I visited a builder of small-part assembly machines. Their stations push, lift and place parts with air cylinders, and they now want positions they can program. They need a guided electric cylinder: a rod that drives a tool plate, and the plate must not turn. With two similar customers, I count on 3,000 a year.

**Work**
- Stroke 50 mm, up to 450 mm/s, returning within 0.05 mm from the same side.
- Hold a 255 N push for as long as the process wants.
- Lift 15 kg vertically, centred on the rod, and hold it when power is cut.
- Carry 25 N sideways at the plate's face at full reach. Heavier offset loads get their own guide.
- Survive a jam at the motor's peak torque.

**Room, without leads**
- 215 mm long when retracted, 115 mm wide, 125 mm high.
- At most 2.6 kg, because some units ride on another axis.

**Fit**
- Tools: four M6 on 54 x 18 mm, with two 4 mm dowels 54 mm apart between them.
- Station: four M5 screws from above, 54 mm across and 50 mm along, or four M6 from below, 54 x 30 mm. Two 4 mm dowels stand on the centreline, 50 mm apart.
- Motor: their stock 200 V, 100 W servo, 38 mm square. It has a 30 mm pilot, four M3 on a 45 mm circle and an 8 x 25 mm shaft that takes 78 N sideways. It gives 0.32 Nm rated, 0.95 Nm peak and 4,500 rpm at most. A 0.32 Nm holding brake is optional; with it the motor is 122 mm long. The amplifier stays in their cabinet.

**Surroundings:** indoors, 5 to 40 °C, fine dust, behind guards.

**Cost:** 480 euros to build, motor included. We are a cylinder maker with our own machining but no hardening plant, and one fitter builds each unit with hand tools.

The designer's answer:

**What the motor has to deliver**

The motor is given, so I start with the lead. At 4,500 rpm, 450 mm/s needs 6 mm a turn. With a ball screw at 80% efficiency, 0.32 Nm then gives 0.32 x 2π x 0.8 / 0.006 = 268 N, just over the 255 N push. A 10 mm lead would give only 161 N, and a 5 mm lead only 375 mm/s. A sliding screw is cheaper, but at about 40% efficiency it would push 134 N.

To reach 450 mm/s and stop again within 50 mm takes at least 4 m/s², so I plan on 5. The moving group weighs about 0.5 kg, and lifting 15.5 kg takes 15.5 x (9.81 + 5) = 230 N, or 0.27 Nm. Spinning the rotor and screw comes on top, for which the motor has its short-time peak. That peak, in a jam, is 795 N at the plate.

A ball screw runs backward under load. The hanging weight of 152 N turns it with at most 152 x 0.006 / 2π = 0.15 Nm, so I take the motor with its 0.32 Nm brake.

**Fitting the stroke into 215 mm**

The body's length is a sum. Front margin and rod cover take 27 mm, the bumper 1.5, overtravel 1, the stroke 50, the piston 15, the nut 25, overtravel 1 and the rear bumper 1.5. That makes 122 mm, and 24 mm of bearings bring it to 146. A motor in line would add 122 mm and a coupling, and pass 290 mm with the plate. So the motor folds back over the body, and a belt stage of 20 mm closes the rear end. Retracted, the unit is 25.5 + 146 + 20 = 191.5 mm long, and the label on its rear cover adds 0.2 mm.

Beside the body the motor would lie across a guide rod. On top, with 45 mm between the shafts, it brings the height to 110 mm.

The belt runs 1:1 on 26-tooth pulleys of 3 mm pitch, 12.4 mm in pitch radius. Peak torque pulls 0.95 / 0.0124 = 76.5 N, just inside the motor shaft's 78 N; 20 teeth would pull 99 N. I set both spans together to 45 N, cold. At rated torque the belt passes 25.8 N, which leaves (45 - 25.8) / 2 = 9.6 N in the slack span. The aluminium housing grows more than the glass cord. I estimate 27 N more at 60 °C, still to be tested. The motor sits on a milled adapter that slides 2 mm in slots, with two dowels to keep it square, so no idler is needed.

**Keeping thrust out of the belt end**

The screw is fixed at the pulley end in two 8 x 22 x 7 angular-contact bearings, back to back. A threaded steel retainer clamps their outer rings and an aluminium holder against a shoulder in the body, with an estimated 2 kN at 10 Nm. Thrust goes straight into the body, and none of it reaches the belt housing. The screw's front tip is free inside the hollow rod.

The rod is a chromed stainless tube, 20 mm across with a 14 mm bore, because the 10 mm screw must enter it. Its smallest section, the rear end face with 58 mm² after chamfers, sees 14 MPa in a jam. The aluminium piston joins nut and rod. Its neck, 14.4 mm outside and 11 mm inside, sees 795 / 68 = 12 MPa.

**Guide rods round a fixed bolt pattern**

Keys alone could stop the rod turning, and two acetal sliders do run in keyways in the bore. But their clearance lets the rod turn more than 1° either way, more than half a millimetre at the tool's dowels. They serve while the plate is off. In work, two 10 mm guide rods hold the plate, each in two ball bushings.

The customer's M5 screws pass down 27 mm from the centreline, between body and bushings. With the guide rods 80 mm apart, 0.75 mm of metal is left between screw hole and bushing bore; at 78 mm the holes would meet. So 80 mm it is, and the guide block is 103 mm wide over its barrels.

At full reach the plate's face is 75.5 mm in front of the body. The bushings' centres are 32.3 mm apart, so 25 N there loads each front bushing with about 49 N. The face is 93 mm from those bushings' centres, and the two rods bend about 0.04 mm there, before play. Both bushings stay filled over the whole stroke.

**Made and bought pieces**

Body and guide block have constant sections, so 6063 extrusions suit them: 3,000 a year need about 440 m and 200 m of bar. Milling both from solid would waste metal and hours against the 480 euros. The belt housing and its cover are thin boxes with bosses, and I have them die-cast in A380. Four ribs in the housing keep the belt in mesh; their ends are milled straight, because the die's 4° draft would widen the gap to the belt by 0.6 mm toward the cover. Plate and adapter are milled from 6061, and the round pieces are turned. Sliders and bumpers are moulded.

With no hardening plant, we buy the screw with its end machined, the guide rods cut and tapped, and the bearings and bushings. The screw is rolled, class 7; a ground one would cost more, and the station always approaches from the same side.

A wiper keeps dust off the rod's bush, and a shaft seal in the retainer separates the screw's grease from the dry belt. The bore breathes through its keyways and a 3 mm side hole. The piston carries a ring magnet, and the body has grooves for 4 mm switches if a customer wants them.

**Leads**

Both leads stay with the motor, and nothing flexes with the plate. One carries three phases, earth and the 24 V brake supply; the other serves the encoder. The earth wire has a slack loop, so it is the last to part. The host's stop circuit removes torque and brake supply together, and the brake's spring then holds the rod.

**Building it by hand**

The fitter builds screw, holder, bearings, piston and rod as one group and pushes it into the body from behind. Retainer, spacer and locknut follow, then the rod cover with its circlip at the front. Next come the belt housing, the motor on its adapter, and the belt with the screw's pulley. A strap pulls the adapter up with 45 N over the motor's weight while its screws are tightened, and the rear cover closes the housing and takes the warning label. The loaded guide block is dowelled and screwed on from below. Last, the plate goes on with its guide rods, and its centre screw is tightened with the rod retracted, so that the plate settles where the bushings want it. For a new belt, the rear cover and the screw's pulley come off and the adapter's screws are loosened; the body stays closed.

**Check against the brief**

- Stroke: met, 50 mm, with 1 mm more to each bumper.
- Speed: 450 mm/s at 4,500 rpm; with 15 kg on, to be tested, because it needs torque near the motor's top speed. The motor's torque curve has to show 0.27 Nm there, plus what spinning up the rotor and screw takes.
- Return within 0.05 mm: to be tested.
- Push: to be tested. The calculated 268 N leaves only 13 N for friction in the wiper, seal, guides and belt. Those losses have to be worked out, and the motor's heat in a long push tested. If they pass 13 N, the buyer has to be asked for a stronger motor.
- Lifting 15 kg: 230 N by calculation, short-time inertia to be tested. Holding at rest: met, 0.15 Nm against 0.32 Nm; stopping a moving load with the brake is to be tested.
- Side load: met by calculation, 49 N on a bushing rated for about 370 N, and 12 MPa of bending in the guide rods.
- Jam: to be tested. Thrust puts at most 14 MPa on rod and piston, but the tightening of their threads comes on top and has to be worked out. Above 45 x 0.0124 = 0.56 Nm the return span goes slack, and with nothing behind it the belt may jump teeth. So the belt housing has ribs beside both pulleys, 0.5 mm behind the belt where it runs on and off. The belt's teeth are 1.1 mm high, which leaves 1.1 - 0.5 = 0.6 mm of them in mesh there. The motor's 2 mm of travel runs along the belt and leaves the gap alone. Whether the belt then holds at 0.95 Nm has to be tested, and bearings and threads need the test too. If the belt jumps, the ribs must stand closer and be cut back at the pulleys' flanges, which they now clear by only 0.28 mm.
- Size: met, 191.7 x 103 x 110 mm against 215 x 115 x 125.
- Mass: estimated at 2.1 kg. The pieces may add up nearer 2.3 kg, also inside 2.6; to be weighed.
- Tool, station and motor patterns: met, drawn at 54 x 18 mm, at 54 x 50 and 54 x 30 mm, and on a 45 mm circle with a 30 mm pilot. The station's two dowel holes are both round, so their 50 mm pitch has to be held closely on both sides.
- Dust and temperature: to be tested. The breather is an open hole and needs a filter, which isn't in the model yet.
- Cost: not costed; prices and hours have to be added up against the 480 euros. The rolled screw, extrusions, castings and catalogue parts serve it.

Some weak spots stay open. The motor shaft has only 1.5 N to spare at peak torque, so the motor's maker has to confirm the load, or the pulleys must grow. The brake acts through the belt, so a broken belt drops a vertical load. A brake on the screw would hold it, and I have to ask the buyer about one. Under power, the guards keep people clear; for work inside them or on the belt, a label on the rear cover, to be repeated in the manual, warns that a vertical load must first be lowered or propped. The bumpers stand 1.5 mm proud: 15.5 kg at 450 mm/s carries 1.6 J, which means over 1 kN on average, so they suit slow overruns and not a full-speed crash, which the amplifier's travel limits have to prevent. The gap behind the plate can pinch, and the unit belongs behind the customer's guards.

design.py (build123d, millimetres) builds the pieces and their assembly, and ends with product, the parts list, where each made piece names the folder of its shop programs. Its other words: bodies: what moves as one, the first standing still; joins: how the copies of a body hold; joints: a tree, each at 0 in the pose drawn; flexible: thin and springy; stops: copies that meet at the end of a range; couples: gears, screws, belts and cables; cables: drawn only; order: each copy with the way it comes from, and how far; show: about six seconds of the product at work; stands: false if it is held, hung or bolted down; mounted: what a wall, door or bench holds; in_place: wound, tied or threaded where it sits; carries: the load of its use; yearly: how many are made in a year; spec: the ratings, loads, sizes and flows of such a product; drives: what moves each axis; tools: tool points with their payload; unit: two parts of one bought reducer or screw. Part 1 of 2:

FILE: design.py
"""Guided-rod electric cylinder, frame 25, 50 mm stroke, with a 100 W servo motor folded back over it."""

from math import acos, atan2, ceil, cos, degrees, dist, hypot, pi, radians, sin, tan

from build123d import *


# Pieces are built along their own Z, from the front face rearward, with Y up. A name that ends in _Y is a
# distance behind the body's front face. The motor's pieces run from its flange toward its cap (_S).

# Axis
AXIS_H = 30.8
STROKE, OUT = 50, 9.5
OVERTRAVEL = 1  # to each bumper
LEAD = 6
SLIP = 0.03  # comes off the shaft in a close slip fit
EDGE, THREAD_EDGE, LEAD_IN, TAP_MOUTH = 0.4, 0.7, 0.3, 0.2
REAM_STOCK, REAM_ROOM = 0.2, 0.6

# ISO metric threads: pitch, clearance hole, and the socket screw's head and key
PITCH = {2: 0.4, 2.5: 0.45, 3: 0.5, 4: 0.7, 5: 0.8, 6: 1, 8: 1.25}
CLEAR = {2: 2.4, 2.5: 2.9, 3: 3.4, 4: 4.5, 5: 5.5, 6: 6.6, 8: 9}
HEAD = {3: 5.5, 6: 10, 8: 13}
KEY = {3: 2.5, 6: 5, 8: 6}
BUTTON = {5: (9.5, 2.75, 3)}  # ISO 7380 head, height and key
SUNK = {4: (8.96, 2.5)}  # ISO 10642 head and key
FINE = 1
END_M, BLOCK_M, HOUSING_M, GUIDE_M, BELT_M = 5, 5, 4, 6, 3  # BELT_M: every screw of the motor mount, pulleys and cover
WASHER_D, WASHER_BORE, WASHER_T = 7, 3.2, 0.5

# Body
BODY_W, BODY_TOP, BODY_BOTTOM, BODY_L, BODY_R = 44, 21.5, -24, 146, 4.5
VALLEY_X, VALLEY_W, VALLEY_DEEP = 13, 6, 1.5
SWITCH_D, SWITCH_X, SWITCH_UP, SWITCH_MOUTH = 4, 19.6, -11, 2.6  # groove for 4 mm round cylinder switches
FLUTE_D, FLUTE_UP = 1.6, -18.4
BORE_D = 32  # H8 and in line with the bearing holder's seat; it centres rod cover and piston
KEYWAY_W, KEYWAY_X = 6.3, 18
SEAT_D = 37  # for the rod cover's flange
COVER_CLIP_D, COVER_CLIP_T, COVER_GROOVE_W, COVER_CLIP_MARGIN = 39, 1.5, 1.6, 3.4  # DIN 472 for a 37 bore, whose least margin is 3
END_SQUARE, END_TAP = 34, 8
REAR_SCREWS = [(x, y) for x in (-15, 15) for y in (-16, 17)]
REAR_DOWELS = [(-8.5, -19), (8.5, -19)]
PIN_D, PIN_DEEP = 3, 5.6  # dowels of belt housing and motor adapter
DOWEL_TRAVEL = 1  # in guide block and belt housing the second dowel stands in a slot that points at the first
REAR_TAP, HOUSING_DOWEL_DEEP = 7.6, 2.7
VENT_D, VENT_UP, VENT_Y, VENT_SINK, VENT_DEEP = 3, 14, 135.5, 4.4, 15  # the bore breathes through its keyways, round the bearing holder's neck and out of this hole

# Guide block
BLOCK_W, BLOCK_H, BLOCK_L, BARREL_D = 85, 40.3, 67.5, 23
GUIDE_X = 40
CRADLE_W, PAD_W, PAD_H = 45, 38, 0.6
VOID_X, VOID_H, VOID_SIZE, VOID_R = 35, 11, (7, 14), 1.5
MOUNT_X, MOUNT_Y, MOUNT_BOLT = 27, (8.5, 58.5), 5  # ISO 273 medium holes for M5 bolts from above
MOUNT_THREAD, MOUNT_TAP, MOUNT_THREAD_Y = 6, 12, (18.5, 48.5)  # for M6 screws from below
BLOCK_SCREWS = [(x, y) for x in (-14.5, 14.5) for y in (20, 55)]
BLOCK_DOWEL_Y, DOWEL_D, DOWEL_L, DOWEL_DEEP, BLOCK_DOWEL_DEEP = (20, 47), 4, 8, 4.5, 4
BLOCK_SINK_D, BLOCK_SINK, BLOCK_TAP = 10.5, 3.2, 7.7
BUSHING_D, BUSHING_L, BUSHING_Y = 19, 29, 3.1  # LM10UU
BUSHING_CLIP_D, BUSHING_CLIP_T, BUSHING_GROOVE_W = 20, 1, 1.1  # DIN 472 for a 19 bore
BUSHING_SPACER_L = BLOCK_L - 2 * (BUSHING_Y + BUSHING_L)
BUSHING_SPACER_OUT, BUSHING_SPACER_IN = [(18.8, BUSHING_SPACER_L)], [(14, BUSHING_SPACER_L)]

# Front plate and guide rods
PLATE_W, PLATE_H, PLATE_T, PLATE_CORNER = 95, 30, 11, 1
PLATE_GAP = 14.5  # to the body when retracted
PLATE_Y = -PLATE_GAP - OUT - PLATE_T
TOOL_HOLES = [(x, y) for x in (-MOUNT_X, MOUNT_X) for y in (-9, 9)]
TOOL_SLOT_L = 5
CENTRE_SINK_D, CENTRE_SINK, GUIDE_SINK_D, GUIDE_SINK = 15, 8.4, 11, 6.2  # every head lies below the tool face
GUIDE_D, GUIDE_L, GUIDE_SEAT, GUIDE_TAP = 10, 141, 2, 12

# Rod cover. Turned pieces are rows of (diameter, up to this length[, chamfer]).
COVER_Y, COVER_FLANGE, COVER_L = COVER_CLIP_MARGIN + COVER_GROOVE_W, 6, 22
ROD_D = 20
SEAL_D, SEAL_L, SEAL_SQUEEZE = 26, 4, 0.4
BUSH_D, BUSH_L = 23, 15
BUMPER_T, BUMPER_SEAT = 3.5, 2
BEAD_W, BEAD_H, BEAD_GROOVE_W, BEAD_GROOVE_DEEP = 1, 0.4, 1.2, 0.5  # each bumper snaps into a groove at the floor of its recess
FRONT_BUMPER_D, FRONT_BUMPER_BORE, REAR_BUMPER_D, REAR_BUMPER_BORE = 28, 21.5, 25, 14.5
BUSH_Z = COVER_L - BUMPER_SEAT - BUSH_L
COVER_OUT = [(SEAT_D - 0.15, COVER_FLANGE), (BORE_D - SLIP, COVER_L)]
COVER_IN = [(SEAL_D, SEAL_L), (ROD_D + 1, BUSH_Z, 0.2), (BUSH_D, BUSH_Z + BUSH_L), (FRONT_BUMPER_D, COVER_L, 0.3)]

# Piston, rod and socket
PISTON_Y = COVER_Y + COVER_L - BUMPER_SEAT + BUMPER_T + OVERTRAVEL + STROKE - OUT
ROD_THREAD, STUD_L, RELIEF_D, RELIEF_W, ROD_TAP = 16, 18, 14.4, 2, 20  # M16 x 1
NOSE_THREAD, NOSE_L, NUT_D, NUT_L = 18, 8, 22, 25  # ball nut with an M18 x 1 nose
PISTON_D, PISTON_L, PISTON_BORE, PISTON_TAP = 31, 15, 11, 9.5
SKIRT_L, ROD_PILOT_D, ROD_PILOT_L = 7, 16.5, 3  # the piston's skirt centres the nut, and its pilot the rod
WEAR_RING_BORE, WEAR_RING_W, WEAR_RING_PLAY, WEAR_GROOVE_Z, WEAR_GROOVE_W = 29, 4, 0.08, 1.5, 4.2
MAGNET_D, MAGNET_BORE, MAGNET_L = 30, 25, 4
SLIDER_W, SLIDER_L, SLIDER_H, SLIDER_X, SLIDER_Z, SLIDER_WALL, SLIDER_PLAY = 6, 10, 4.6, 13, 11.8, 2, 0.2
GATE_FLAT = 0.5  # on the slider's ends, so that its gate mark clears the pocket
PISTON_FACE = STUD_L + ROD_PILOT_L
NUT_FACE = PISTON_FACE + PISTON_L
PISTON_END = NUT_FACE + SKIRT_L
PISTON_OUT = [(ROD_THREAD, STUD_L - RELIEF_W, THREAD_EDGE), (RELIEF_D, STUD_L), (ROD_PILOT_D - SLIP, PISTON_FACE, LEAD_IN), (PISTON_D, PISTON_END - MAGNET_L), (MAGNET_BORE - 0.1, PISTON_END, LEAD_IN)]
PISTON_IN = [(PISTON_BORE, NUT_FACE - PISTON_TAP - 2), (NOSE_THREAD - FINE, NUT_FACE - PISTON_TAP, 0), (NOSE_THREAD, NUT_FACE, 0.2), (NUT_D, PISTON_END, LEAD_IN)]
SOCKET_D, SOCKET_L, SOCKET_AF, SOCKET_FLAT, SOCKET_THREAD, SOCKET_TAP = 19.8, 11.5, 17, 6, 8, 16
SOCKET_END = SOCKET_L + STUD_L
SOCKET_OUT = [(SOCKET_D, SOCKET_L), (RELIEF_D, SOCKET_L + RELIEF_W), (ROD_THREAD, SOCKET_END, THREAD_EDGE)]
SOCKET_IN = [(SOCKET_THREAD, SOCKET_TAP, 0), (6.8, SOCKET_END, 0)]
ROD_Y = PLATE_Y + PLATE_T + SOCKET_L
ROD_L, ROD_PLAY = PISTON_Y - ROD_Y, 0.06  # 20 f7 over its chrome
ROD_BORE, ROD_CORE, ROD_PILOT_Z = 14, ROD_TAP + 2, ROD_L - ROD_PILOT_L - 0.5
ROD_IN = [
    (ROD_THREAD, ROD_TAP, 0.2), (ROD_THREAD - FINE, ROD_CORE, 0), (ROD_BORE, ROD_PILOT_Z - ROD_CORE, 0.5),
    (ROD_THREAD - FINE, ROD_PILOT_Z - ROD_TAP, 0), (ROD_THREAD, ROD_PILOT_Z), (ROD_PILOT_D, ROD_L, LEAD_IN),
]

# Ball screw and its fixed bearing. The retainer screws into the body and clamps outer rings and holder against its shoulder;
# the locknut clamps the inner rings between two spacers against the end of the rolled thread.
HOLDER_Y = PISTON_Y + OUT + PISTON_L + NUT_L + OVERTRAVEL + BUMPER_T - BUMPER_SEAT
BEARING_BORE, BEARING_D, BEARING_W, RACE_SHOULDER_D = 8, 22, 7, 18  # ISO 15 size 708
RETAINER_THREAD, RETAINER_PITCH, RETAINER_T, RETAINER_SKIRT, RETAINER_TAP = 36, 1.5, 7.8, 3, 10.5
HOLDER_WALL, HOLDER_LAND, HOLDER_NECK_D, BEARING_PROUD, RACE_RELIEF = 5, 12, 28, 0.5, 0.5
HOLDER_D, HOLDER_L = RETAINER_THREAD - RETAINER_PITCH, HOLDER_WALL + 2 * BEARING_W - BEARING_PROUD
BEARING_Y = HOLDER_Y + HOLDER_WALL
SPACER_Y = BEARING_Y + 2 * BEARING_W
RETAINER_Y = SPACER_Y - RETAINER_SKIRT
SPACER_D, SPACER_L = 12, 5  # the front one is the thrust collar, and the shaft seal runs on the rear one
SPACER_OUT, SPACER_IN = [(SPACER_D, SPACER_L)], [(BEARING_BORE + 0.05, SPACER_L, 0.2)]
HOLDER_OUT = [(HOLDER_D - SLIP, HOLDER_LAND, LEAD_IN), (HOLDER_NECK_D, HOLDER_L)]
HOLDER_IN = [(REAR_BUMPER_D, BUMPER_SEAT, 0.3), (SPACER_D + 1, HOLDER_WALL - RACE_RELIEF), (RACE_SHOULDER_D, HOLDER_WALL, 0.2), (BEARING_D, HOLDER_L)]
SHAFT_SEAL_D, SHAFT_SEAL_L, SHAFT_SEAL_Z, SHAFT_SEAL_SQUEEZE = 18, 3, 4.5, 0.3
RETAINER_OUT = [(RETAINER_THREAD, RETAINER_T, 1)]
RETAINER_IN = [(HOLDER_NECK_D + 1, RETAINER_SKIRT), (RACE_SHOULDER_D, RETAINER_SKIRT + RACE_RELIEF, 0.2), (SPACER_D + 2, SHAFT_SEAL_Z, 0.2), (SHAFT_SEAL_D, RETAINER_T, LEAD_IN)]
SPANNER_D, SPANNER_DEEP, SPANNER_HOLES = 4, 2.6, [(-13, 0), (13, 0)]  # for a two-pin socket
SCREW_D, SCREW_L, STUB_D, STUB_L, BALL_D = 10, 143.5, 6, 13, 2
TRACK_R, TRACK_START, NUT_BORE, BALLS, BALLS_A_TURN = 5.15, 45, 10.6, 38, 15
FLAT_DEEP = 0.5  # two flats on each pulley's shaft

# Belt stage: 3 mm pitch, GT profile
TEETH, BELT_PITCH, BELT_TEETH, BELT_W = 26, 3, 56, 6
CORD_DEPTH, BELT_BACK, GROOVE_DEEP, GROOVE_R, GROOVE_FLARE, TOOTH_R = 0.38, 1.25, 1.15, 0.85, 10, 0.25
CENTRES = (BELT_TEETH - TEETH) * BELT_PITCH / 2
PITCH_R = TEETH * BELT_PITCH / (2 * pi)
TIP_R = PITCH_R - CORD_DEPTH
TEETH_Y, TEETH_W, RIM_D, RIM_T, HUB_D, HUB_L = 150.5, 7, 27, 0.5, 16, 5.5
SET_ANGLES, SET_L = (0, 90), 4

# Belt housing and rear cover
BOX_W, BOX_H, BOX_R, BOX_L, LID_L = 46, 92, 3, 12, 8
BOX_UP = BODY_BOTTOM + BOX_H / 2
BOX_WALL, BOX_FLOOR, DRAFT_OUT, DRAFT_IN, ROOM_R, CAST_R = 1.8, 3.5, 2, 4, 2, 1
NOTCH_X, NOTCH_W, NOTCH_H, NOTCH_DEEP = 10, 5.5, 4.5, 1.2
RIB_W, RIB_GAP, RIB_STOCK = 6, 0.5, 0.9  # ribs behind the belt keep it in mesh when its return span goes slack
RIB_X = TIP_R + BELT_BACK + RIB_GAP  # also clears the pulleys' flanges
SCREW_WINDOW_D, MOTOR_WINDOW_D, TENSION_TRAVEL, PIN_SLOT_W = 24, 28.5, 2, PIN_D + 0.1
TENSION_SCREWS = [(-14, 12), (14, 12), (-5, -18), (5, -18)]  # about the motor's axis: two above the belt and two between its spans
ADAPTER_DOWELS = [(-14, -12), (14, -12)]  # they run in slots and keep the motor square while the belt is set
LID_SCREWS = [(x, y) for x in (-19, 19) for y in (-2, 42)]
BOSS_D, LID_BOSS_D, LID_TAP, LID_SEAT, LID_NOTCH_W = 6.4, 9.2, 6.5, 2.5, 7.2
LIP_L, LIP_T, LIP_H, LIP_PLAY = 24, 1.6, 1.5, 0.35
LABEL_SIZE, LABEL_T, LABEL_R, LABEL_UP = (36, 30), 0.2, 2, 20  # on the rear cover, between its screws

# Motor adapter
ADAPTER_L, TONGUE_W, TONGUE_L = 14, 34, 3.5
PILOT_SEAT, ADAPTER_BORE, ADAPTER_TAP = 3.5, 28, 7
KEEL_W, KEEL_H = 18, 2  # the underside swells for the two lower screws
FLANGE_Y = BODY_L - ADAPTER_L

# Motor: 38 mm servo flange with a 30 pilot, four M3 on a 45 circle, and an 8 x 25 shaft
MOTOR_W, MOTOR_R, MOTOR_L, FLANGE_T = 38, 1.5, 122, 6
PILOT_D, PILOT_L, MOTOR_CIRCLE, SHAFT_D, SHAFT_L = 30, 3, 45, 8, 25
MOTOR_SCREWS = [(MOTOR_CIRCLE / 2 * cos(radians(a)), MOTOR_CIRCLE / 2 * sin(radians(a))) for a in range(45, 360, 90)]
CORNER_X, CORNER_R = 12.4, 3.4
NICK_H, NICK_L, NICK_DEEP = 3.5, 2, 1  # in the frame's sides, where each flute meets the flange
SHIELD_S, BRAKE_S, CAP_S = 52, 61, 96.5
STATOR_D, STATOR_BORE, STATOR_S, STATOR_L, STATOR_SLOTS, END_TURNS = 34, 18, 17, 26, 12, 6
CORE_D, POLES = 13, 10
YOKE_L, COIL_D, COIL_BORE, COIL_L, BRAKE_GAP, BRAKE_T, BRAKE_SPRING_L = 19, 29, 19, 14, 0.2, 2.5, 8
ARMATURE_S = BRAKE_S + YOKE_L + BRAKE_GAP
DISC_S, BOARD_S = 108, 112
CAP_FOOT, CAP_WALL, WING_H, WING_S, DRUM_D = 2, 1.5, 26, 119.5, 31
TOWER_FOOT_W, TOWER_TOP_W, TOWER_TOP, TOWER_LEDGE = 23, 20, 31.5, 28
TOWER_SIDE = [(CAP_S, -19), (117, -19), (MOTOR_L, -15), (MOTOR_L, 26.5), (112, TOWER_TOP), (108.5, TOWER_TOP), (107, TOWER_LEDGE), (99.5, TOWER_LEDGE), (CAP_S, 19)]
CAP_SCREWS = [(-16.2, 10.2), (16.2, -10.2)]
OUTLET_S, OUTLET_UP, OUTLET_TILT = 108, 19, 25
CLAMP_S, CLAMP_SIZE, CLAMP_T, CLAMP_NECK_D, CLAMP_NECK_L, CLAMP_SCREW_X = 103.5, (18, 5), 0.8, 7.5, 14.5, 6.8
WEDGE_SIDE = [(35, 0), (83.5, 0), (82.5, 3), (57, 12.5), (36.5, 12.5)]  # (station, height above the frame)
WEDGE_PLAN = [(35, 12.5), (61, 12.5), (83.5, 8.5)]  # (station, half width)
WEDGE_TOP_W, WEDGE_WALL, WEDGE_R = 18, 1.2, 0.8
WEDGE_SCREWS, WEDGE_SEATS, WEDGE_SCREW_L = [(0, 78), (-9.8, 48), (9.8, 48)], (3, 2, 2), 5
WIRE_EXIT_S = 39.5
GROMMET_D, GROMMET_BEAD, GROMMET_FOOT = 5.2, (7, 0.8), (10, 1.5)  # (width, thickness) above and below the cover's wall
WINDING_WAY_X, WINDING_WAY_S, BRAKE_WAY_S, WIRE_WAY_D = -3.5, 46, 69, 5
EARTH_X, EARTH_S, EARTH_M, EARTH_SCREW_L, EARTH_TAP, EARTH_BOSS_D, EARTH_BOSS_H = 3.2, 48, 3, 6, 5.7, 7, 4.5
LUG_D, LUG_T, LUG_L, LUG_BARREL_D, LOCK_WASHER_T = 6, 0.7, 8, 2.6, 0.4

# Leads, in the product's frame
LEAD_D, WIRE_D, BUNDLE_R, WIRE_BEND_R = 5.5, 1.3, 1.45, 4.5
TIED = [(-47.5, 37, 116), (-42.9, 40.3, 116)]  # where a tie holds the two together
ENCODER_LOOP = [(1, 33, 114), (1.5, 37.5, 125), (-0.5, 40, 135.5), (-5.5, 40.5, 143.5), (-13, 39.5, 148.5), (-23, 37.5, 149), (-37, 35, 140.5), TIED[0], (-47.5, 42, 101), (-43, 52, 89), (-36, 65, 78.5), (-33, 76, 66), (-33, 88, 53.5), (-33, 102, 48), (-33, 110, 48)]
POWER_LOOP = [(-7, 86.5, 128), (-15, 79, 136), (-24, 69, 140), (-32, 58, 139.5), (-39, 47.5, 133.5), TIED[1], (-41, 46.5, 101), (-37, 55, 92), (-31, 69, 83.5), (-31, 86, 74), (-33, 104, 64.5), (-33, 118, 62), (-33, 126, 62)]

AXIS = Plane((0, 0, AXIS_H), x_dir=(-1, 0, 0), z_dir=(0, 1, 0)).location
FLIP = Rot(0, 180, 0)
FOOT = (Align.CENTER, Align.CENTER, Align.MIN)


def at(y, across=0, up=0):
    """A place y behind the body's front face, measured from the rod's axis."""
    return AXIS * Pos(across, up, y)


MOTOR = at(FLANGE_Y, 0, CENTRES) * FLIP


# Shared features

def stepped(rows, bore=False):
    """Corners (radius, z) of a row of diameters, with every open edge chamfered."""
    way, points, start = -1 if bore else 1, [], 0
    for k, (d, end, *edge) in enumerate(rows):
        edge = edge[0] if edge else EDGE
        first, last = (min(edge, max(way * (d - rows[n][0]) / 2, 0)) if 0 <= n < len(rows) else edge for n in (k - 1, k + 1))
        points += [(d / 2 - way * first, start), (d / 2, start + first), (d / 2, end - last), (d / 2 - way * last, end)]
        start = end
    return list(dict.fromkeys(points))


def outline(points, plane=Plane.XZ):
    with BuildSketch(plane) as sketch:
        with BuildLine():
            Polyline(*points, close=True)
        make_face()
    return sketch.sketch


def half_section(outside, inside):
    return outline(stepped(outside) + stepped(inside, bore=True)[::-1])


def turned(outside, inside):
    with BuildPart() as piece:
        revolve(half_section(outside, inside), Axis.Z)
    return piece.part


def ring(d, bore, length, z=0):
    with BuildPart() as piece:
        with BuildSketch(Plane.XY.offset(z)):
            Circle(d / 2)
            Circle(bore / 2, mode=Mode.SUBTRACT)
        extrude(amount=length)
    return piece.part


def core_d(thread):
    return round(thread - PITCH[thread], 2)


def core_depth(thread, depth):
    return depth + 1.6 * PITCH[thread]


def tapped_holes(places, thread, depth):
    """Blind threads with a chamfered mouth; each place's Z points out of the metal."""
    with Locations(*places):
        CounterSinkHole(thread / 2, thread / 2 + TAP_MOUTH, depth, 90)
        Hole(core_d(thread) / 2, core_depth(thread, depth))


def reamed_holes(places, d, depth):
    with Locations(*places):
        CounterSinkHole(d / 2, d / 2 + LEAD_IN, depth, 90)
        Hole((d - REAM_STOCK) / 2, depth + REAM_ROOM)


def dowel_slot_outline(d):
    with BuildSketch() as sketch:
        SlotCenterToCenter(DOWEL_TRAVEL, d + SLIP)
    return sketch.sketch


def dowel_slot(place, d, depth):
    """A blind slot along the place's X, with a chamfered mouth."""
    extrude(place * FLIP * dowel_slot_outline(d), depth, mode=Mode.SUBTRACT)
    extrude(place * FLIP * dowel_slot_outline(d + 2 * LEAD_IN), LEAD_IN, taper=45, mode=Mode.SUBTRACT)


def on_front(points, z=0):
    return [Pos(x, y, z) * FLIP for x, y in points]


def on_rear(points, z):
    return [Pos(x, y, z) for x, y in points]


def on_underside(points, y):
    return [Pos(x, y, z) * Rot(90, 0, 0) for x, z in points]


def on_top(points, y):
    return [Pos(x, y, z) * Rot(-90, 0, 0) for x, z in points]


def mirrored(half):
    return half + [(-x, y) for x, y in half[::-1]]


def corners_at(sketch, points):
    return [sketch.vertices().sort_by_distance((x, y, 0))[0] for x, y in points]


# Made pieces

END_HOLES = [(x * END_SQUARE / 2, y * END_SQUARE / 2) for x in (-1, 1) for y in (-1, 1)]
GUIDES = [(-GUIDE_X, 0), (GUIDE_X, 0)]
MOUNT_HOLES = [(x, y) for x in (-MOUNT_X, MOUNT_X) for y in MOUNT_Y]
MOUNT_THREADS = [(x, y) for x in (-MOUNT_X, MOUNT_X) for y in MOUNT_THREAD_Y]
BLOCK_SLOT = Pos(0, BODY_BOTTOM, BLOCK_DOWEL_Y[1]) * Rot(-90, 0, 90)
HOUSING_SLOT = Pos(*REAR_DOWELS[1]) * FLIP


def body_profile(bore=BORE_D):
    with BuildSketch() as profile:
        with Locations((0, (BODY_TOP + BODY_BOTTOM) / 2)):
            RectangleRounded(BODY_W, BODY_TOP - BODY_BOTTOM, BODY_R)
        for side in (-1, 1):
            valley = [(side * VALLEY_X - VALLEY_W / 2, BODY_TOP), (side * VALLEY_X, BODY_TOP - VALLEY_DEEP), (side * VALLEY_X + VALLEY_W / 2, BODY_TOP)]
            Polygon(*valley, align=None, mode=Mode.SUBTRACT)
            fillet(corners_at(profile, valley), 1.5)
            with Locations((side * SWITCH_X, SWITCH_UP)):
                Circle(SWITCH_D / 2, mode=Mode.SUBTRACT)
            with Locations((side * BODY_W / 2, SWITCH_UP)):
                Rectangle(SWITCH_D, SWITCH_MOUTH, mode=Mode.SUBTRACT)
            with Locations((side * BODY_W / 2, FLUTE_UP)):
                Circle(FLUTE_D / 2, mode=Mode.SUBTRACT)
        Circle(bore / 2, mode=Mode.SUBTRACT)
        RectangleRounded(2 * KEYWAY_X, KEYWAY_W, EDGE, mode=Mode.SUBTRACT)
    return profile.sketch


def make_body():
    with BuildPart() as body:
        extrude(body_profile(), BODY_L)
        with Locations(FLIP):
            CounterSinkHole(SEAT_D / 2, SEAT_D / 2 + LEAD_IN, COVER_Y + COVER_FLANGE, 90)
        with Locations((0, 0, COVER_Y - COVER_GROOVE_W)):
            Cylinder(COVER_CLIP_D / 2, COVER_GROOVE_W, align=FOOT, mode=Mode.SUBTRACT)
        with Locations((0, 0, BODY_L)):
            Hole(HOLDER_D / 2, BODY_L - HOLDER_Y)
            CounterSinkHole(RETAINER_THREAD / 2, RETAINER_THREAD / 2 + TAP_MOUTH, RETAINER_TAP, 90)
        with Locations(Pos(0, 0, COVER_Y + COVER_FLANGE) * FLIP, Pos(0, 0, HOLDER_Y)):
            CounterSinkHole(BORE_D / 2, BORE_D / 2 + LEAD_IN, 1, 90)
        tapped_holes(on_front(END_HOLES), END_M, END_TAP)
        tapped_holes(on_rear(REAR_SCREWS, BODY_L), HOUSING_M, REAR_TAP)
        reamed_holes(on_rear(REAR_DOWELS, BODY_L), PIN_D, PIN_DEEP)
        tapped_holes(on_underside(BLOCK_SCREWS, BODY_BOTTOM), BLOCK_M, BLOCK_TAP)
        reamed_holes(on_underside([(0, y) for y in BLOCK_DOWEL_Y], BODY_BOTTOM), DOWEL_D, DOWEL_DEEP)
        with Locations(Pos(-BODY_W / 2, VENT_UP, VENT_Y) * Rot(0, -90, 0)):
            CounterSinkHole(VENT_D / 2, VENT_SINK / 2, VENT_DEEP, 90)
    return body.part


def block_profile(bore=BUSHING_D, pad=PAD_H):
    foot = BLOCK_W / 2 - GUIDE_X
    lean = atan2(AXIS_H, foot) - acos(BARREL_D / 2 / hypot(AXIS_H, foot))  # each flank runs from the foot, tangent to its barrel
    flank = [(BLOCK_W / 2, -AXIS_H), (GUIDE_X + BARREL_D / 2 * cos(lean), -BARREL_D / 2 * sin(lean)), (GUIDE_X, BLOCK_H - AXIS_H)]
    with BuildSketch() as profile:
        Polygon(*mirrored(flank), align=None)
        with Locations(*GUIDES):
            Circle(BARREL_D / 2)
        fillet(corners_at(profile, mirrored(flank[:1])), 1)
        fillet(corners_at(profile, [(side * MOUNT_X, BLOCK_H - AXIS_H) for side in (-1, 1)]), 2)
        with Locations((0, BODY_BOTTOM - PAD_H)):
            RectangleRounded(CRADLE_W, BLOCK_H, 1, align=(Align.CENTER, Align.MIN), mode=Mode.SUBTRACT)
            Rectangle(PAD_W, pad, align=(Align.CENTER, Align.MIN))
        fillet(corners_at(profile, [(side * CRADLE_W / 2, BLOCK_H - AXIS_H) for side in (-1, 1)]), 0.6)
        with Locations(*GUIDES):
            Circle(bore / 2, mode=Mode.SUBTRACT)
        with Locations(*[(side * VOID_X, VOID_H - AXIS_H) for side in (-1, 1)]):
            RectangleRounded(*VOID_SIZE, VOID_R, mode=Mode.SUBTRACT)
    return profile.sketch


def make_guide_block():
    with BuildPart() as block:
        extrude(block_profile(), BLOCK_L)
        with Locations(*on_front(GUIDES), *on_rear(GUIDES, BLOCK_L)):
            CounterSinkHole(BUSHING_D / 2, BUSHING_D / 2 + EDGE, 1, 90)
            with Locations((0, 0, -BUSHING_Y)):
                Cylinder(BUSHING_CLIP_D / 2, BUSHING_GROOVE_W, align=FOOT, mode=Mode.SUBTRACT)
        tapped_holes(on_underside(MOUNT_THREADS, -AXIS_H), MOUNT_THREAD, MOUNT_TAP)
        with Locations(*on_top(MOUNT_HOLES, BLOCK_H - AXIS_H), *on_underside(MOUNT_HOLES, -AXIS_H)):
            CounterSinkHole(CLEAR[MOUNT_BOLT] / 2, CLEAR[MOUNT_BOLT] / 2 + LEAD_IN, BLOCK_H, 90)
        with Locations(*on_underside(BLOCK_SCREWS, -AXIS_H)):
            CounterBoreHole(CLEAR[BLOCK_M] / 2, BLOCK_SINK_D / 2, BLOCK_SINK, AXIS_H)
        reamed_holes(on_top([(0, BLOCK_DOWEL_Y[0])], BODY_BOTTOM), DOWEL_D, BLOCK_DOWEL_DEEP)
        dowel_slot(BLOCK_SLOT, DOWEL_D, BLOCK_DOWEL_DEEP)
        reamed_holes(on_underside([(0, y) for y in MOUNT_Y], -AXIS_H), DOWEL_D, BLOCK_DOWEL_DEEP)  # for the host's ISO 2338 dowels
    return block.part


def plate_outline():
    with BuildSketch() as sketch:
        Rectangle(PLATE_W, PLATE_H)
        chamfer(sketch.vertices(), PLATE_CORNER)
    return sketch.sketch


def make_front_plate():
    with BuildPart() as plate:
        extrude(plate_outline(), PLATE_T)
        chamfer(plate.edges().filter_by(Plane.XY), LEAD_IN)
        with Locations(FLIP):
            CounterBoreHole(CLEAR[SOCKET_THREAD] / 2, CENTRE_SINK_D / 2, CENTRE_SINK)
        with Locations(*on_front(GUIDES)):
            CounterBoreHole(CLEAR[GUIDE_M] / 2, GUIDE_SINK_D / 2, GUIDE_SINK)
        with Locations(*on_rear(GUIDES, PLATE_T)):
            CounterSinkHole(GUIDE_D / 2, GUIDE_D / 2 + LEAD_IN, GUIDE_SEAT, 90)
        with Locations(*on_front(TOOL_HOLES)):
            CounterSinkHole(MOUNT_THREAD / 2, MOUNT_THREAD / 2 + TAP_MOUTH, counter_sink_angle=90)
        with Locations(*on_front([(-MOUNT_X, 0)])):  # a hole and a slot for the tool's ISO 2338 dowels
            CounterSinkHole(DOWEL_D / 2, DOWEL_D / 2 + LEAD_IN, counter_sink_angle=90)
        with BuildSketch():
            with Locations((MOUNT_X, 0)):
                SlotOverall(TOOL_SLOT_L, DOWEL_D)
        extrude(amount=PLATE_T, mode=Mode.SUBTRACT)
    return plate.part


def make_bushing_spacer():
    return turned(BUSHING_SPACER_OUT, BUSHING_SPACER_IN)


def bead_groove(recess, z):
    with Locations((0, 0, z)):
        Cylinder(recess / 2 + BEAD_GROOVE_DEEP, BEAD_GROOVE_W, align=FOOT, mode=Mode.SUBTRACT)


def make_rod_cover():
    with BuildPart() as cover:
        revolve(half_section(COVER_OUT, COVER_IN), Axis.Z)
        bead_groove(FRONT_BUMPER_D, COVER_L - BUMPER_SEAT)
    return cover.part


def make_piston_rod():
    return turned([(ROD_D - ROD_PLAY, ROD_L)], ROD_IN)


def make_rod_socket():
    with BuildPart() as socket:
        revolve(half_section(SOCKET_OUT, SOCKET_IN), Axis.Z)
        with Locations(FLIP):
            CounterSinkHole(SOCKET_THREAD / 2, SOCKET_THREAD / 2 + LEAD_IN, 1, 90)
        with GridLocations(SOCKET_AF + 4, 0, 2, 1):  # flats for a 17 mm spanner
            Box(4, SOCKET_D, SOCKET_FLAT, align=FOOT, mode=Mode.SUBTRACT)
    return socket.part


SLIDER_PLACES = [Pos(side * SLIDER_X, 0, PISTON_FACE + SLIDER_Z) * Rot(0, side * 90, 0) for side in (-1, 1)]


def make_piston():
    with BuildPart() as piston:
        revolve(half_section(PISTON_OUT, PISTON_IN), Axis.Z)
        add(ring(BORE_D, WEAR_RING_BORE, WEAR_GROOVE_W, PISTON_FACE + WEAR_GROOVE_Z), mode=Mode.SUBTRACT)
        with BuildSketch(*SLIDER_PLACES):
            SlotOverall(SLIDER_L, SLIDER_W)
        extrude(amount=SLIDER_H, mode=Mode.SUBTRACT)
    return piston.part


def make_slider():
    with BuildPart() as slider:
        with BuildSketch():
            SlotOverall(SLIDER_L - SLIDER_PLAY, SLIDER_W - SLIDER_PLAY)
            Rectangle(SLIDER_L - SLIDER_PLAY - 2 * GATE_FLAT, SLIDER_W, mode=Mode.INTERSECT)
        extrude(amount=SLIDER_H, taper=1)
        fillet(slider.edges().group_by(Axis.Z)[-1], 0.5)
        with BuildSketch():
            SlotOverall(SLIDER_L - 2 * SLIDER_WALL, SLIDER_W - 2 * SLIDER_WALL)
        extrude(amount=SLIDER_H - SLIDER_WALL, taper=1, mode=Mode.SUBTRACT)
    return slider.part


def bumper(d, bore):
    with BuildPart() as piece:
        add(ring(d + 2 * BEAD_H, bore, BEAD_W))
        chamfer(piece.faces().sort_by(Axis.Z)[0].outer_wire().edges(), LEAD_IN)
        add(ring(d, bore, BUMPER_T))
    return piece.part


def make_front_bumper():
    return bumper(FRONT_BUMPER_D, FRONT_BUMPER_BORE)


def make_rear_bumper():
    return bumper(REAR_BUMPER_D, REAR_BUMPER_BORE)


def make_bearing_holder():
    with BuildPart() as holder:
        revolve(half_section(HOLDER_OUT, HOLDER_IN), Axis.Z)
        bead_groove(REAR_BUMPER_D, BUMPER_SEAT - BEAD_GROOVE_W)
    return holder.part


def make_bearing_retainer():
    with BuildPart() as retainer:
        revolve(half_section(RETAINER_OUT, RETAINER_IN), Axis.Z)
        with Locations(*on_rear(SPANNER_HOLES, RETAINER_T)):
            Hole(SPANNER_D / 2, SPANNER_DEEP)
    return retainer.part


def make_bearing_spacer():
    return turned(SPACER_OUT, SPACER_IN)


def box_outline():
    with BuildSketch() as sketch:
        with Locations((0, BOX_UP)):
            RectangleRounded(BOX_W, BOX_H, BOX_R)
    return sketch.sketch


def lid_screw_lobes(width):
    """Round-ended lobes that reach from each cover screw out through the side wall."""
    with BuildSketch() as sketch:
        for x, y in LID_SCREWS:
            SlotCenterPoint((1.5 * x, y), (x, y), width)
    return sketch.sketch


def belt_room(height, boss, depth):
    """The drafted hollow of housing or cover, from the joint face at z = 0 down to its floor at z = depth."""
    with BuildPart() as room:
        with BuildSketch() as plan:
            with Locations((0, BOX_UP)):
                Rectangle(BOX_W - 2 * BOX_WALL, height)
            add(lid_screw_lobes(boss), mode=Mode.SUBTRACT)
            sides = plan.vertices().group_by(Axis.X)
            fillet(sides[0] + sides[-1], ROOM_R)
        extrude(amount=depth, dir=(0, 0, 1))
        draft(room.faces().filter_by(Plane.XY, reverse=True), Plane.XY, DRAFT_IN)
        fillet(room.faces().sort_by(Axis.Z)[-1].edges(), CAST_R)
    return room.part


def housing_casting(stock=0):
    """The belt housing before its holes are cut, with stock on its front face."""
    with BuildPart() as casting:
        extrude(Pos(0, 0, BOX_L) * FLIP * box_outline(), BOX_L + stock, taper=DRAFT_OUT)
        with Locations(Pos(0, 0, BOX_L) * FLIP):
            add(belt_room(BOX_H - 2 * BOX_WALL, BOSS_D, BOX_L - BOX_FLOOR), mode=Mode.SUBTRACT)
        with BuildSketch(Plane.XY.offset(BOX_FLOOR)):  # ribs reach from the side walls to the belt, with stock on their ends
            with Locations((0, 0), (0, CENTRES)):
                Rectangle(BOX_W - BOX_WALL, RIB_W)
                Rectangle(2 * (RIB_X - RIB_STOCK), RIB_W, mode=Mode.SUBTRACT)
        extrude(amount=BOX_L - BOX_FLOOR, taper=DRAFT_IN)
        for x in (-NOTCH_X, NOTCH_X):
            for z, flare in ((NOTCH_DEEP, 0), (-NOTCH_DEEP, 0.5)):
                with BuildSketch(Plane.XY.offset(z)):
                    with Locations((x, BOX_UP + BOX_H / 2)):
                        RectangleRounded(NOTCH_W + 2 * flare, 2 * (NOTCH_H + flare), CAST_R + flare)
            loft(mode=Mode.SUBTRACT)
    return casting.part


def make_belt_housing():
    with BuildPart() as housing:
        add(housing_casting())
        with BuildSketch():
            Circle(SCREW_WINDOW_D / 2)
            with Locations(REAR_DOWELS[0]):
                Circle((PIN_D - REAM_STOCK) / 2)
            with Locations((0, CENTRES)):
                Circle(MOTOR_WINDOW_D / 2)
                with Locations(*ADAPTER_DOWELS):
                    SlotCenterToCenter(TENSION_TRAVEL, PIN_SLOT_W, 90)
                with Locations(*TENSION_SCREWS):
                    SlotCenterToCenter(TENSION_TRAVEL, CLEAR[BELT_M], 90)
        extrude(amount=BOX_FLOOR, mode=Mode.SUBTRACT)
        with BuildSketch(Plane.XY.offset(BOX_FLOOR)):  # the ribs' ends are milled straight
            with Locations((0, 0), (0, CENTRES)):
                Rectangle(2 * RIB_X, RIB_W + 2)
        extrude(amount=BOX_L - BOX_FLOOR, mode=Mode.SUBTRACT)
        with Locations(*on_rear(REAR_SCREWS, BOX_FLOOR)):  # the belt runs over the upper two heads
            CounterSinkHole(CLEAR[HOUSING_M] / 2, SUNK[HOUSING_M][0] / 2, BOX_FLOOR, 90)
        reamed_holes(on_front(REAR_DOWELS[:1]), PIN_D, HOUSING_DOWEL_DEEP)
        dowel_slot(HOUSING_SLOT, PIN_D, HOUSING_DOWEL_DEEP)
        tapped_holes(on_rear(LID_SCREWS, BOX_L), BELT_M, LID_TAP)
    return housing.part


def cover_casting():
    lip_up = BOX_H / 2 - BOX_WALL - LIP_PLAY - LIP_T / 2
    with BuildPart() as casting:
        extrude(box_outline(), LID_L, taper=DRAFT_OUT)
        fillet(casting.edges().group_by(Axis.Z)[-1], CAST_R)
        add(belt_room(2 * (lip_up - LIP_T / 2 - LIP_PLAY), LID_BOSS_D, LID_L - BOX_WALL), mode=Mode.SUBTRACT)
        extrude(Pos(0, 0, LID_L) * FLIP * lid_screw_lobes(LID_NOTCH_W), LID_L - LID_SEAT, taper=DRAFT_IN, mode=Mode.SUBTRACT)
        with BuildSketch(FLIP):  # two lips locate the cover in the housing
            with Locations((0, BOX_UP - lip_up), (0, BOX_UP + lip_up)):
                SlotOverall(LIP_L, LIP_T)
        extrude(amount=LIP_H, taper=2 * DRAFT_IN)
    return casting.part


def make_rear_cover():
    with BuildPart() as cover:
        add(cover_casting())
        with Locations(*LID_SCREWS):
            Hole(CLEAR[BELT_M] / 2)
    return cover.part


def motor_square(width=MOTOR_W, fluted=()):
    """The motor's section, with a flute for the key at each corner named by its angle."""
    with BuildSketch() as sketch:
        RectangleRounded(width, MOTOR_W, MOTOR_R)
        for angle in fluted:
            with Locations(Rot(0, 0, angle) * Pos(CORNER_X, CORNER_X)):
                RectangleRounded(MOTOR_W, MOTOR_W, CORNER_R, align=Align.MIN, mode=Mode.SUBTRACT)
    return sketch.sketch


def adapter_outline(width=MOTOR_W):
    with BuildSketch() as sketch:
        Polygon(*mirrored([(KEEL_W / 2, -MOTOR_W / 2 - KEEL_H), (width / 2, -MOTOR_W / 2), (width / 2, MOTOR_W / 2)]), align=None)
        fillet(sketch.vertices(), MOTOR_R)
    return sketch.sketch


def make_motor_adapter():
    with BuildPart() as adapter:
        extrude(adapter_outline(), ADAPTER_L - TONGUE_L)
        extrude(adapter_outline(TONGUE_W), ADAPTER_L)
        Hole(ADAPTER_BORE / 2)
        with Locations(FLIP):
            Hole(PILOT_D / 2, PILOT_SEAT)
        chamfer(adapter.faces().sort_by(Axis.Z)[0].inner_wires()[0].edges(), LEAD_IN)
        tapped_holes(on_front(MOTOR_SCREWS), BELT_M, ADAPTER_TAP)
        tapped_holes(on_rear(TENSION_SCREWS, ADAPTER_L), BELT_M, ADAPTER_TAP)
        reamed_holes(on_rear(ADAPTER_DOWELS, ADAPTER_L), PIN_D, PIN_DEEP)
    return adapter.part


# Standard parts

def belt_tooth(play=0):
    """One tooth's outline, pointing to -X from the pitch line at the origin."""
    r, centre = GROOVE_R - play, GROOVE_R - CORD_DEPTH - GROOVE_DEEP
    x, y = centre - r * sin(radians(GROOVE_FLARE)), r * cos(radians(GROOVE_FLARE))
    root = y - x * tan(radians(GROOVE_FLARE))
    with BuildSketch() as sketch:
        with BuildLine():
            ThreePointArc((x, y), (centre - r, 0), (x, -y))
            Polyline((x, -y), (0, -root), (0, root), (x, y))
        make_face()
    return sketch.sketch


def pulley_teeth():
    with BuildSketch() as sketch:
        Circle(TIP_R)
        with PolarLocations(PITCH_R, TEETH):
            add(belt_tooth(), mode=Mode.SUBTRACT)
        fillet(sketch.vertices().group_by(SortBy.DISTANCE, tol_digits=3)[-1], TOOTH_R)
    return sketch.sketch


def set_screw_places(radius):
    return [Rot(0, 0, angle) * Pos(radius, 0, TEETH_W + RIM_T + HUB_L / 2) * Rot(0, 90, 0) for angle in SET_ANGLES]


def pulley(bore):
    length = TEETH_W + RIM_T + HUB_L
    with BuildPart() as wheel:
        extrude(pulley_teeth(), TEETH_W)
        with Locations((0, 0, TEETH_W)):
            Cylinder(RIM_D / 2, RIM_T, align=FOOT)
            Cylinder(HUB_D / 2, RIM_T + HUB_L, align=FOOT)
        chamfer(wheel.edges().group_by(Axis.Z)[-1], LEAD_IN)
        with Locations(FLIP, Pos(0, 0, length)):
            CounterSinkHole(bore / 2, bore / 2 + LEAD_IN, length, 90)
        with Locations(*set_screw_places(HUB_D / 2)):
            Hole(BELT_M / 2, HUB_D / 2)
    return wheel.part


def make_screw_pulley():
    return pulley(STUB_D)


def make_motor_pulley():
    return pulley(SHAFT_D)


def key_socket(across, top, depth):
    with BuildSketch(Plane.XY.offset(top - depth)) as sketch:
        RegularPolygon(across / 2, 6, major_radius=False)
    extrude(sketch.sketch, depth, mode=Mode.SUBTRACT)


def shank(d, length):
    tip = min(0.12 * d, 0.6)
    return [(0, -length), (d / 2 - tip, -length), (d / 2, tip - length), (d / 2, 0)]


def make_cap_screw(d, length):
    r = HEAD[d] / 2
    with BuildPart() as screw:
        revolve(outline(shank(d, length) + [(r, 0), (r, 0.9 * d), (0.9 * r, d), (0, d)]), Axis.Z)
        key_socket(KEY[d], d, 0.55 * d)
    return screw.part


def make_button_screw(d, length):
    head, height, key = BUTTON[d]
    with BuildPart() as screw:
        with BuildSketch(Plane.XZ):
            with BuildLine():
                Polyline((0.2 * head, height), (0, height), *shank(d, length), (head / 2, 0), (head / 2, 0.4))
                RadiusArc((head / 2, 0.4), (0.2 * head, height), -d)
            make_face()
        revolve(axis=Axis.Z)
        key_socket(key, height, 0.6 * height)
    return screw.part


def make_sunk_screw(d, length):
    head, key = SUNK[d]
    with BuildPart() as screw:
        revolve(outline(shank(d, length)[:-1] + [(d / 2, (d - head) / 2), (head / 2, 0), (0, 0)]), Axis.Z)
        key_socket(key, 0, 0.45 * d)
    return screw.part


def make_pan_screw(d, length):
    with BuildPart() as screw:
        revolve(outline(shank(d, length) + [(d, 0), (d, 0.8 * d), (0, 0.8 * d)]), Axis.Z)
        fillet(screw.edges().group_by(Axis.Z)[-1], 0.4 * d)
        with Locations(Pos(0, 0, 0.8 * d), Pos(0, 0, 0.8 * d) * Rot(0, 0, 90)):
            Box(d, 0.25 * d, 0.8 * d, mode=Mode.SUBTRACT)
    return screw.part


def make_set_screw():
    with BuildPart() as screw:
        revolve(outline(shank(BELT_M, SET_L) + [(0, 0)]), Axis.Z)
        key_socket(1.5, 0, 1.5)
    return screw.part


def make_tension_washer():
    return ring(WASHER_D, WASHER_BORE, WASHER_T)


def make_warning_label():
    with BuildPart() as label:
        with BuildSketch():
            RectangleRounded(*LABEL_SIZE, LABEL_R)
        extrude(amount=LABEL_T)
    return label.part


def make_dowel(d, length):
    with BuildPart() as pin:
        Cylinder(d / 2, length, align=FOOT)
        chamfer(pin.edges().filter_by(GeomType.CIRCLE), d / 10)
    return pin.part


def make_locknut():
    with BuildPart() as nut:
        with BuildSketch():
            RegularPolygon(6.5, 6, major_radius=False)
        extrude(amount=4)
        revolve(half_section([(15.2, 4, 1.2)], [(BEARING_BORE, 4, 0)]), Axis.Z, mode=Mode.INTERSECT)
    return nut.part


def make_circlip(groove, thickness, width, lug, opening):
    """DIN 472 ring, open toward +X."""
    with BuildPart() as clip:
        with BuildSketch():
            Circle(groove / 2)
            with Locations((width / 5, 0)):
                Circle(groove / 2 - 0.8 * width, mode=Mode.SUBTRACT)
            reach = groove * tan(radians(opening / 2))
            Polygon((0, 0), (groove, -reach), (groove, reach), align=None, mode=Mode.SUBTRACT)
            with PolarLocations(0.47 * groove - lug / 2, 2, -opening / 2, 2 * opening):
                Circle(lug / 2)
                Circle(lug / 4, mode=Mode.SUBTRACT)
        extrude(amount=thickness)
    return clip.part


def make_inner_ring():
    with BuildPart() as race:
        revolve(half_section([(12.5, BEARING_W, 0)], [(BEARING_BORE, BEARING_W, 0.3)]), Axis.Z)
        with Locations((0, 0, BEARING_W / 2)):
            Torus((BEARING_D + BEARING_BORE) / 4, 2.03, mode=Mode.SUBTRACT)
    return race.part


def make_outer_ring():
    """With its balls."""
    with BuildPart() as race:
        revolve(half_section([(BEARING_D, BEARING_W, 0.3)], [(17.6, BEARING_W, 0)]), Axis.Z)
        with Locations((0, 0, BEARING_W / 2)):
            with PolarLocations((BEARING_D + BEARING_BORE) / 4, 8):
                Sphere(2)
    return race.part


def make_guide_rod():
    with BuildPart() as rod:
        Cylinder((GUIDE_D - SLIP) / 2, GUIDE_L, align=FOOT)  # 10 g6 over its chrome
        chamfer(rod.edges().filter_by(GeomType.CIRCLE), EDGE)
        tapped_holes([FLIP], GUIDE_M, GUIDE_TAP)
    return rod.part


def make_ball_bushing():
    with BuildPart() as bushing:
        revolve(half_section([(BUSHING_D, BUSHING_L)], [(15.5, 0.5, 0), (GUIDE_D, BUSHING_L - 0.5), (15.5, BUSHING_L, 0)]), Axis.Z)
        for z in (3.5, BUSHING_L - 4.8):
            add(ring(BUSHING_D, BUSHING_D - 1, 1.3, z), mode=Mode.SUBTRACT)
    return bushing.part


def make_rod_bush():
    return turned([(BUSH_D, BUSH_L)], [(ROD_D, BUSH_L, 0.3)])


def lip_seal(d, shaft, length, squeeze):
    """Its lip lies at z = 0."""
    r, lip = d / 2, shaft / 2 - squeeze
    with BuildPart() as seal:
        revolve(outline([(lip, 0), (lip + 0.7, 0), (lip + 1.4, 1.5), (r - 1.2, 0), (r, 0), (r, length - EDGE), (r - EDGE, length), (lip + 0.8, length), (lip, 0.6)]), Axis.Z)
    return seal.part


def make_rod_seal():
    return lip_seal(SEAL_D, ROD_D, SEAL_L, SEAL_SQUEEZE)


def make_shaft_seal():
    return lip_seal(SHAFT_SEAL_D, SPACER_D, SHAFT_SEAL_L, SHAFT_SEAL_SQUEEZE)


def make_wear_ring():
    with BuildPart() as band:
        revolve(half_section([(BORE_D - WEAR_RING_PLAY, WEAR_RING_W)], [(WEAR_RING_BORE, WEAR_RING_W, 0)]), Axis.Z)
        Box(1.5, BORE_D, WEAR_RING_W, align=(Align.CENTER, Align.MIN, Align.MIN), mode=Mode.SUBTRACT)  # slit, to spring over the piston
    return band.part


def make_magnet():
    return turned([(MAGNET_D, MAGNET_L, 0.3)], [(MAGNET_BORE, MAGNET_L, 0.3)])


def shaft_flats(d, z, length):
    with Locations(*[Rot(0, 0, angle) * Pos(d / 2 - FLAT_DEEP, 0, z) for angle in SET_ANGLES]):
        Box(d, d, length, align=(Align.MIN, Align.CENTER, Align.MIN), mode=Mode.SUBTRACT)


SCREW_Y = TEETH_Y + STUB_L - SCREW_L
NUT_Y, LOCKNUT_Y = PISTON_Y + PISTON_L - NOSE_L, SPACER_Y + SPACER_L


def ball_track():
    """One right-handed turn of the screw's groove."""
    with BuildPart() as track:
        with BuildLine():
            Helix(LEAD, LEAD, TRACK_R)
        with BuildSketch(Plane.XZ):
            with Locations((TRACK_R, 0)):
                Circle(0.53 * BALL_D)
        sweep(is_frenet=True)
    return track.part.rotate(Axis.Z, TRACK_START)


def make_ball_screw():
    """Journal and stub are cut down from the rolled bar, whose groove runs out through the shoulder."""
    shoulder = BEARING_Y - SPACER_L - SCREW_Y
    rows = [(SCREW_D, shoulder, 0), (BEARING_BORE, SCREW_L - STUB_L), (STUB_D - SLIP, SCREW_L)]
    with BuildPart() as screw:
        revolve(outline([(0, 0), *stepped(rows), (0, SCREW_L)]), Axis.Z)
        chamfer(screw.edges().group_by(Axis.Z)[0], EDGE)
        shaft_flats(STUB_D, SCREW_L - HUB_L, HUB_L)
        track = ball_track()
        for turn in range(-1, int((shoulder + BALL_D) / LEAD) + 1):
            add(Pos(0, 0, turn * LEAD) * track, mode=Mode.SUBTRACT)
    return screw.part


def make_ball_nut():
    with BuildPart() as nut:
        revolve(half_section([(NOSE_THREAD, NOSE_L - RELIEF_W, THREAD_EDGE), (NOSE_THREAD - 1.6, NOSE_L), (NUT_D - SLIP, NOSE_L + NUT_L)], [(NUT_BORE, NOSE_L + NUT_L)]), Axis.Z)
        circuit = [NOSE_L + NUT_L / 2 + (k - BALLS / 2) * LEAD / BALLS_A_TURN for k in range(BALLS)]
        with Locations(*[Rot(0, 0, TRACK_START + 360 * (z + NUT_Y - SCREW_Y) / LEAD) * Pos(TRACK_R, 0, z) * Rot(0, 90, 0) for z in circuit]):
            Sphere(BALL_D / 2)
        with BuildSketch(Pos(0, NUT_D / 2 - 1.5, NOSE_L + NUT_L / 2) * Rot(-90, 0, 0)):  # the ball return's recess
            SlotOverall(16, 4, 55)
        extrude(amount=2, mode=Mode.SUBTRACT)
        with Locations(Pos(0, -NUT_D / 2, NOSE_L + NUT_L - 4) * Rot(90, 0, 0)):  # for a pin spanner
            Hole(1.6, 2.5)
    return nut.part


def make_belt():
    def tooth_place(run):
        half = CENTRES + pi * PITCH_R
        start = Pos(0, CENTRES) * Rot(0, 0, 180) if run >= half else Pos()
        run %= half
        return start * Pos(0, min(run, CENTRES)) * Rot(0, 0, degrees(max(run - CENTRES, 0) / PITCH_R)) * Pos(PITCH_R, 0)

    with BuildPart() as belt:
        with BuildSketch():
            with Locations((0, CENTRES / 2)):
                SlotCenterToCenter(CENTRES, 2 * (TIP_R + BELT_BACK), 90)
                SlotCenterToCenter(CENTRES, 2 * TIP_R, 90, mode=Mode.SUBTRACT)
            with Locations(*[tooth_place(k * BELT_PITCH) for k in range(BELT_TEETH)]):
                add(belt_tooth(play=0.08))
        extrude(amount=BELT_W, dir=(0, 0, 1))
    return belt.part


# The bought servo motor, each part in its place from the flange

EARTH, WIRE_EXIT = on_top([(EARTH_X, EARTH_S), (0, WIRE_EXIT_S)], MOTOR_W / 2)
CLAMP_SCREWS = on_top([(-CLAMP_SCREW_X, CLAMP_S), (CLAMP_SCREW_X, CLAMP_S)], TOWER_LEDGE + CLAMP_T)


def wire_way(station, x=0):
    with Locations(*on_top([(x, station)], MOTOR_W / 2)):
        Hole(WIRE_WAY_D / 2, (MOTOR_W - COIL_D) / 2 + 1)

def make_motor_frame():
    with BuildPart() as frame:
        extrude(motor_square(), FLANGE_T)
        extrude(motor_square(fluted=range(0, 360, 90)), SHIELD_S)
        with Locations((0, 0, -PILOT_L)):
            Cylinder((PILOT_D - SLIP) / 2, PILOT_L, align=FOOT)
        chamfer(frame.edges().group_by(Axis.Z)[0], EDGE)
        Hole(7)
        Cylinder(BEARING_D / 2, SHIELD_S, align=FOOT, mode=Mode.SUBTRACT)
        with Locations((0, 0, BEARING_W + 1)):
            Cylinder(STATOR_D / 2, SHIELD_S, align=FOOT, mode=Mode.SUBTRACT)
        with Locations(*MOTOR_SCREWS):
            Hole(CLEAR[BELT_M] / 2)
        with Locations((0, 0, FLANGE_T)):
            with GridLocations(MOTOR_W, 2 * CORNER_X, 2, 2):
                Box(2 * NICK_DEEP, 2 * NICK_H, NICK_L, align=FOOT, mode=Mode.SUBTRACT)
        with Locations(*on_top(WEDGE_SCREWS[1:], MOTOR_W / 2)):
            Hole(1, 3.6)
        with Locations(EARTH):
            Cylinder(EARTH_BOSS_D / 2, EARTH_BOSS_H, align=FOOT)
        with Locations(EARTH * Pos(0, 0, EARTH_BOSS_H)):
            Hole(EARTH_M / 2, EARTH_TAP)
        wire_way(WINDING_WAY_S, WINDING_WAY_X)
    return frame.part


def make_earth_lug():
    """Ring terminal, its crimp barrel toward -Y."""
    with BuildPart() as lug:
        add(ring(LUG_D, WASHER_BORE, LUG_T))
        with Locations((0, -LUG_L, 0)):
            Box(LUG_BARREL_D - 0.6, LUG_L - LUG_D / 3, LUG_T, align=(Align.CENTER, Align.MIN, Align.MIN))
        with Locations(Pos(0, -LUG_L, LUG_BARREL_D / 2 + 0.1) * Rot(-90, 0, 0)):
            Cylinder(LUG_BARREL_D / 2, LUG_L / 2, align=FOOT)
    return lug.part


def make_earth_washer():
    """DIN 6797 A, toothed."""
    with BuildPart() as washer:
        add(ring(LUG_D, WASHER_BORE, LOCK_WASHER_T))
        with PolarLocations(LUG_D / 2, 6):
            Box(1.4, 1.2, LOCK_WASHER_T, align=FOOT, mode=Mode.SUBTRACT)
    return washer.part


def stator_slots():
    with BuildSketch(Plane.XY.offset(STATOR_S)) as sketch:
        with PolarLocations(STATOR_BORE / 2 + 3.5, STATOR_SLOTS):
            Trapezoid(5, 5, 76, rotation=90)
    return sketch.sketch


def make_motor_stator():
    with BuildPart() as stator:
        add(ring(STATOR_D, STATOR_BORE, STATOR_L, STATOR_S))
        extrude(stator_slots(), STATOR_L, mode=Mode.SUBTRACT)
    return stator.part


def make_motor_winding():
    with BuildPart() as winding:
        for station in (STATOR_S - END_TURNS, STATOR_S + STATOR_L):
            add(ring(STATOR_D - 2, STATOR_BORE + 1, END_TURNS, station))
        ends = winding.edges().group_by(Axis.Z)
        fillet(ends[0] + ends[-1], 1.5)
        extrude(stator_slots(), STATOR_L)
    return winding.part


def make_motor_rotor():
    stations = [(SHAFT_D - SLIP, -1), (SHAFT_D, BEARING_W), (11, STATOR_S), (CORE_D, STATOR_S + STATOR_L), (11, SHIELD_S), (SHAFT_D, CAP_S), (STUB_D, DISC_S)]
    with BuildPart() as rotor:
        points = [(0, 0), *stepped([(d, s + SHAFT_L) for d, s in stations]), (0, DISC_S + SHAFT_L)]
        revolve(outline([(r, z - SHAFT_L) for r, z in points]), Axis.Z)
        shaft_flats(SHAFT_D, -SHAFT_L, SHAFT_L - 5)
    return rotor.part


def make_rotor_magnets():
    with BuildPart() as magnets:
        add(ring(STATOR_BORE - 0.8, CORE_D, STATOR_L, STATOR_S))
        with Locations((0, 0, STATOR_S)):
            with PolarLocations(STATOR_BORE / 2, POLES):
                Box(3, 0.6, STATOR_L, align=FOOT, mode=Mode.SUBTRACT)
    return magnets.part


def make_motor_end_shield():
    with BuildPart() as shield:
        extrude(Pos(0, 0, SHIELD_S) * motor_square(fluted=(0, 90)), BRAKE_S - SHIELD_S)
        with Locations(Pos(0, 0, SHIELD_S) * FLIP):
            CounterBoreHole(7, BEARING_D / 2, BEARING_W + 0.6)
    return shield.part


def make_preload_washer():
    return ring(BEARING_D - 0.4, RACE_SHOULDER_D, 0.6, SHIELD_S + BEARING_W)


def make_brake_housing():
    with BuildPart() as housing:
        extrude(Pos(0, 0, BRAKE_S) * motor_square(), CAP_S - BRAKE_S)
        with Locations(Pos(0, 0, BRAKE_S) * FLIP):
            CounterBoreHole(SHAFT_D / 2 + 0.5, STATOR_D / 2, CAP_S - BRAKE_S - 7)
        with Locations(*on_rear(CAP_SCREWS, CAP_S)):
            Hole(1, 5)
        with Locations(*on_rear(MOTOR_SCREWS[::2], CAP_S)):
            Hole(1.25, 5.5)
        with Locations(*on_top(WEDGE_SCREWS[:1], MOTOR_W / 2)):
            Hole(1, 2.1)
        wire_way(BRAKE_WAY_S)
    return housing.part


def make_brake_yoke():
    with BuildPart() as yoke:
        add(ring(STATOR_D, SHAFT_D + 2, YOKE_L, BRAKE_S))
        add(ring(COIL_D, COIL_BORE, COIL_L, BRAKE_S + YOKE_L - COIL_L), mode=Mode.SUBTRACT)
        with Locations((0, 0, ARMATURE_S)):
            Hole(7.2, BRAKE_SPRING_L)
        wire_way(BRAKE_WAY_S)
    return yoke.part


def make_brake_coil():
    return ring(COIL_D, COIL_BORE, COIL_L - 0.5, BRAKE_S + YOKE_L - COIL_L)


def make_brake_spring():
    return ring(14, 11, BRAKE_SPRING_L, ARMATURE_S - BRAKE_SPRING_L)


def make_brake_plate():
    return ring(STATOR_D, SHAFT_D + 2, BRAKE_T)
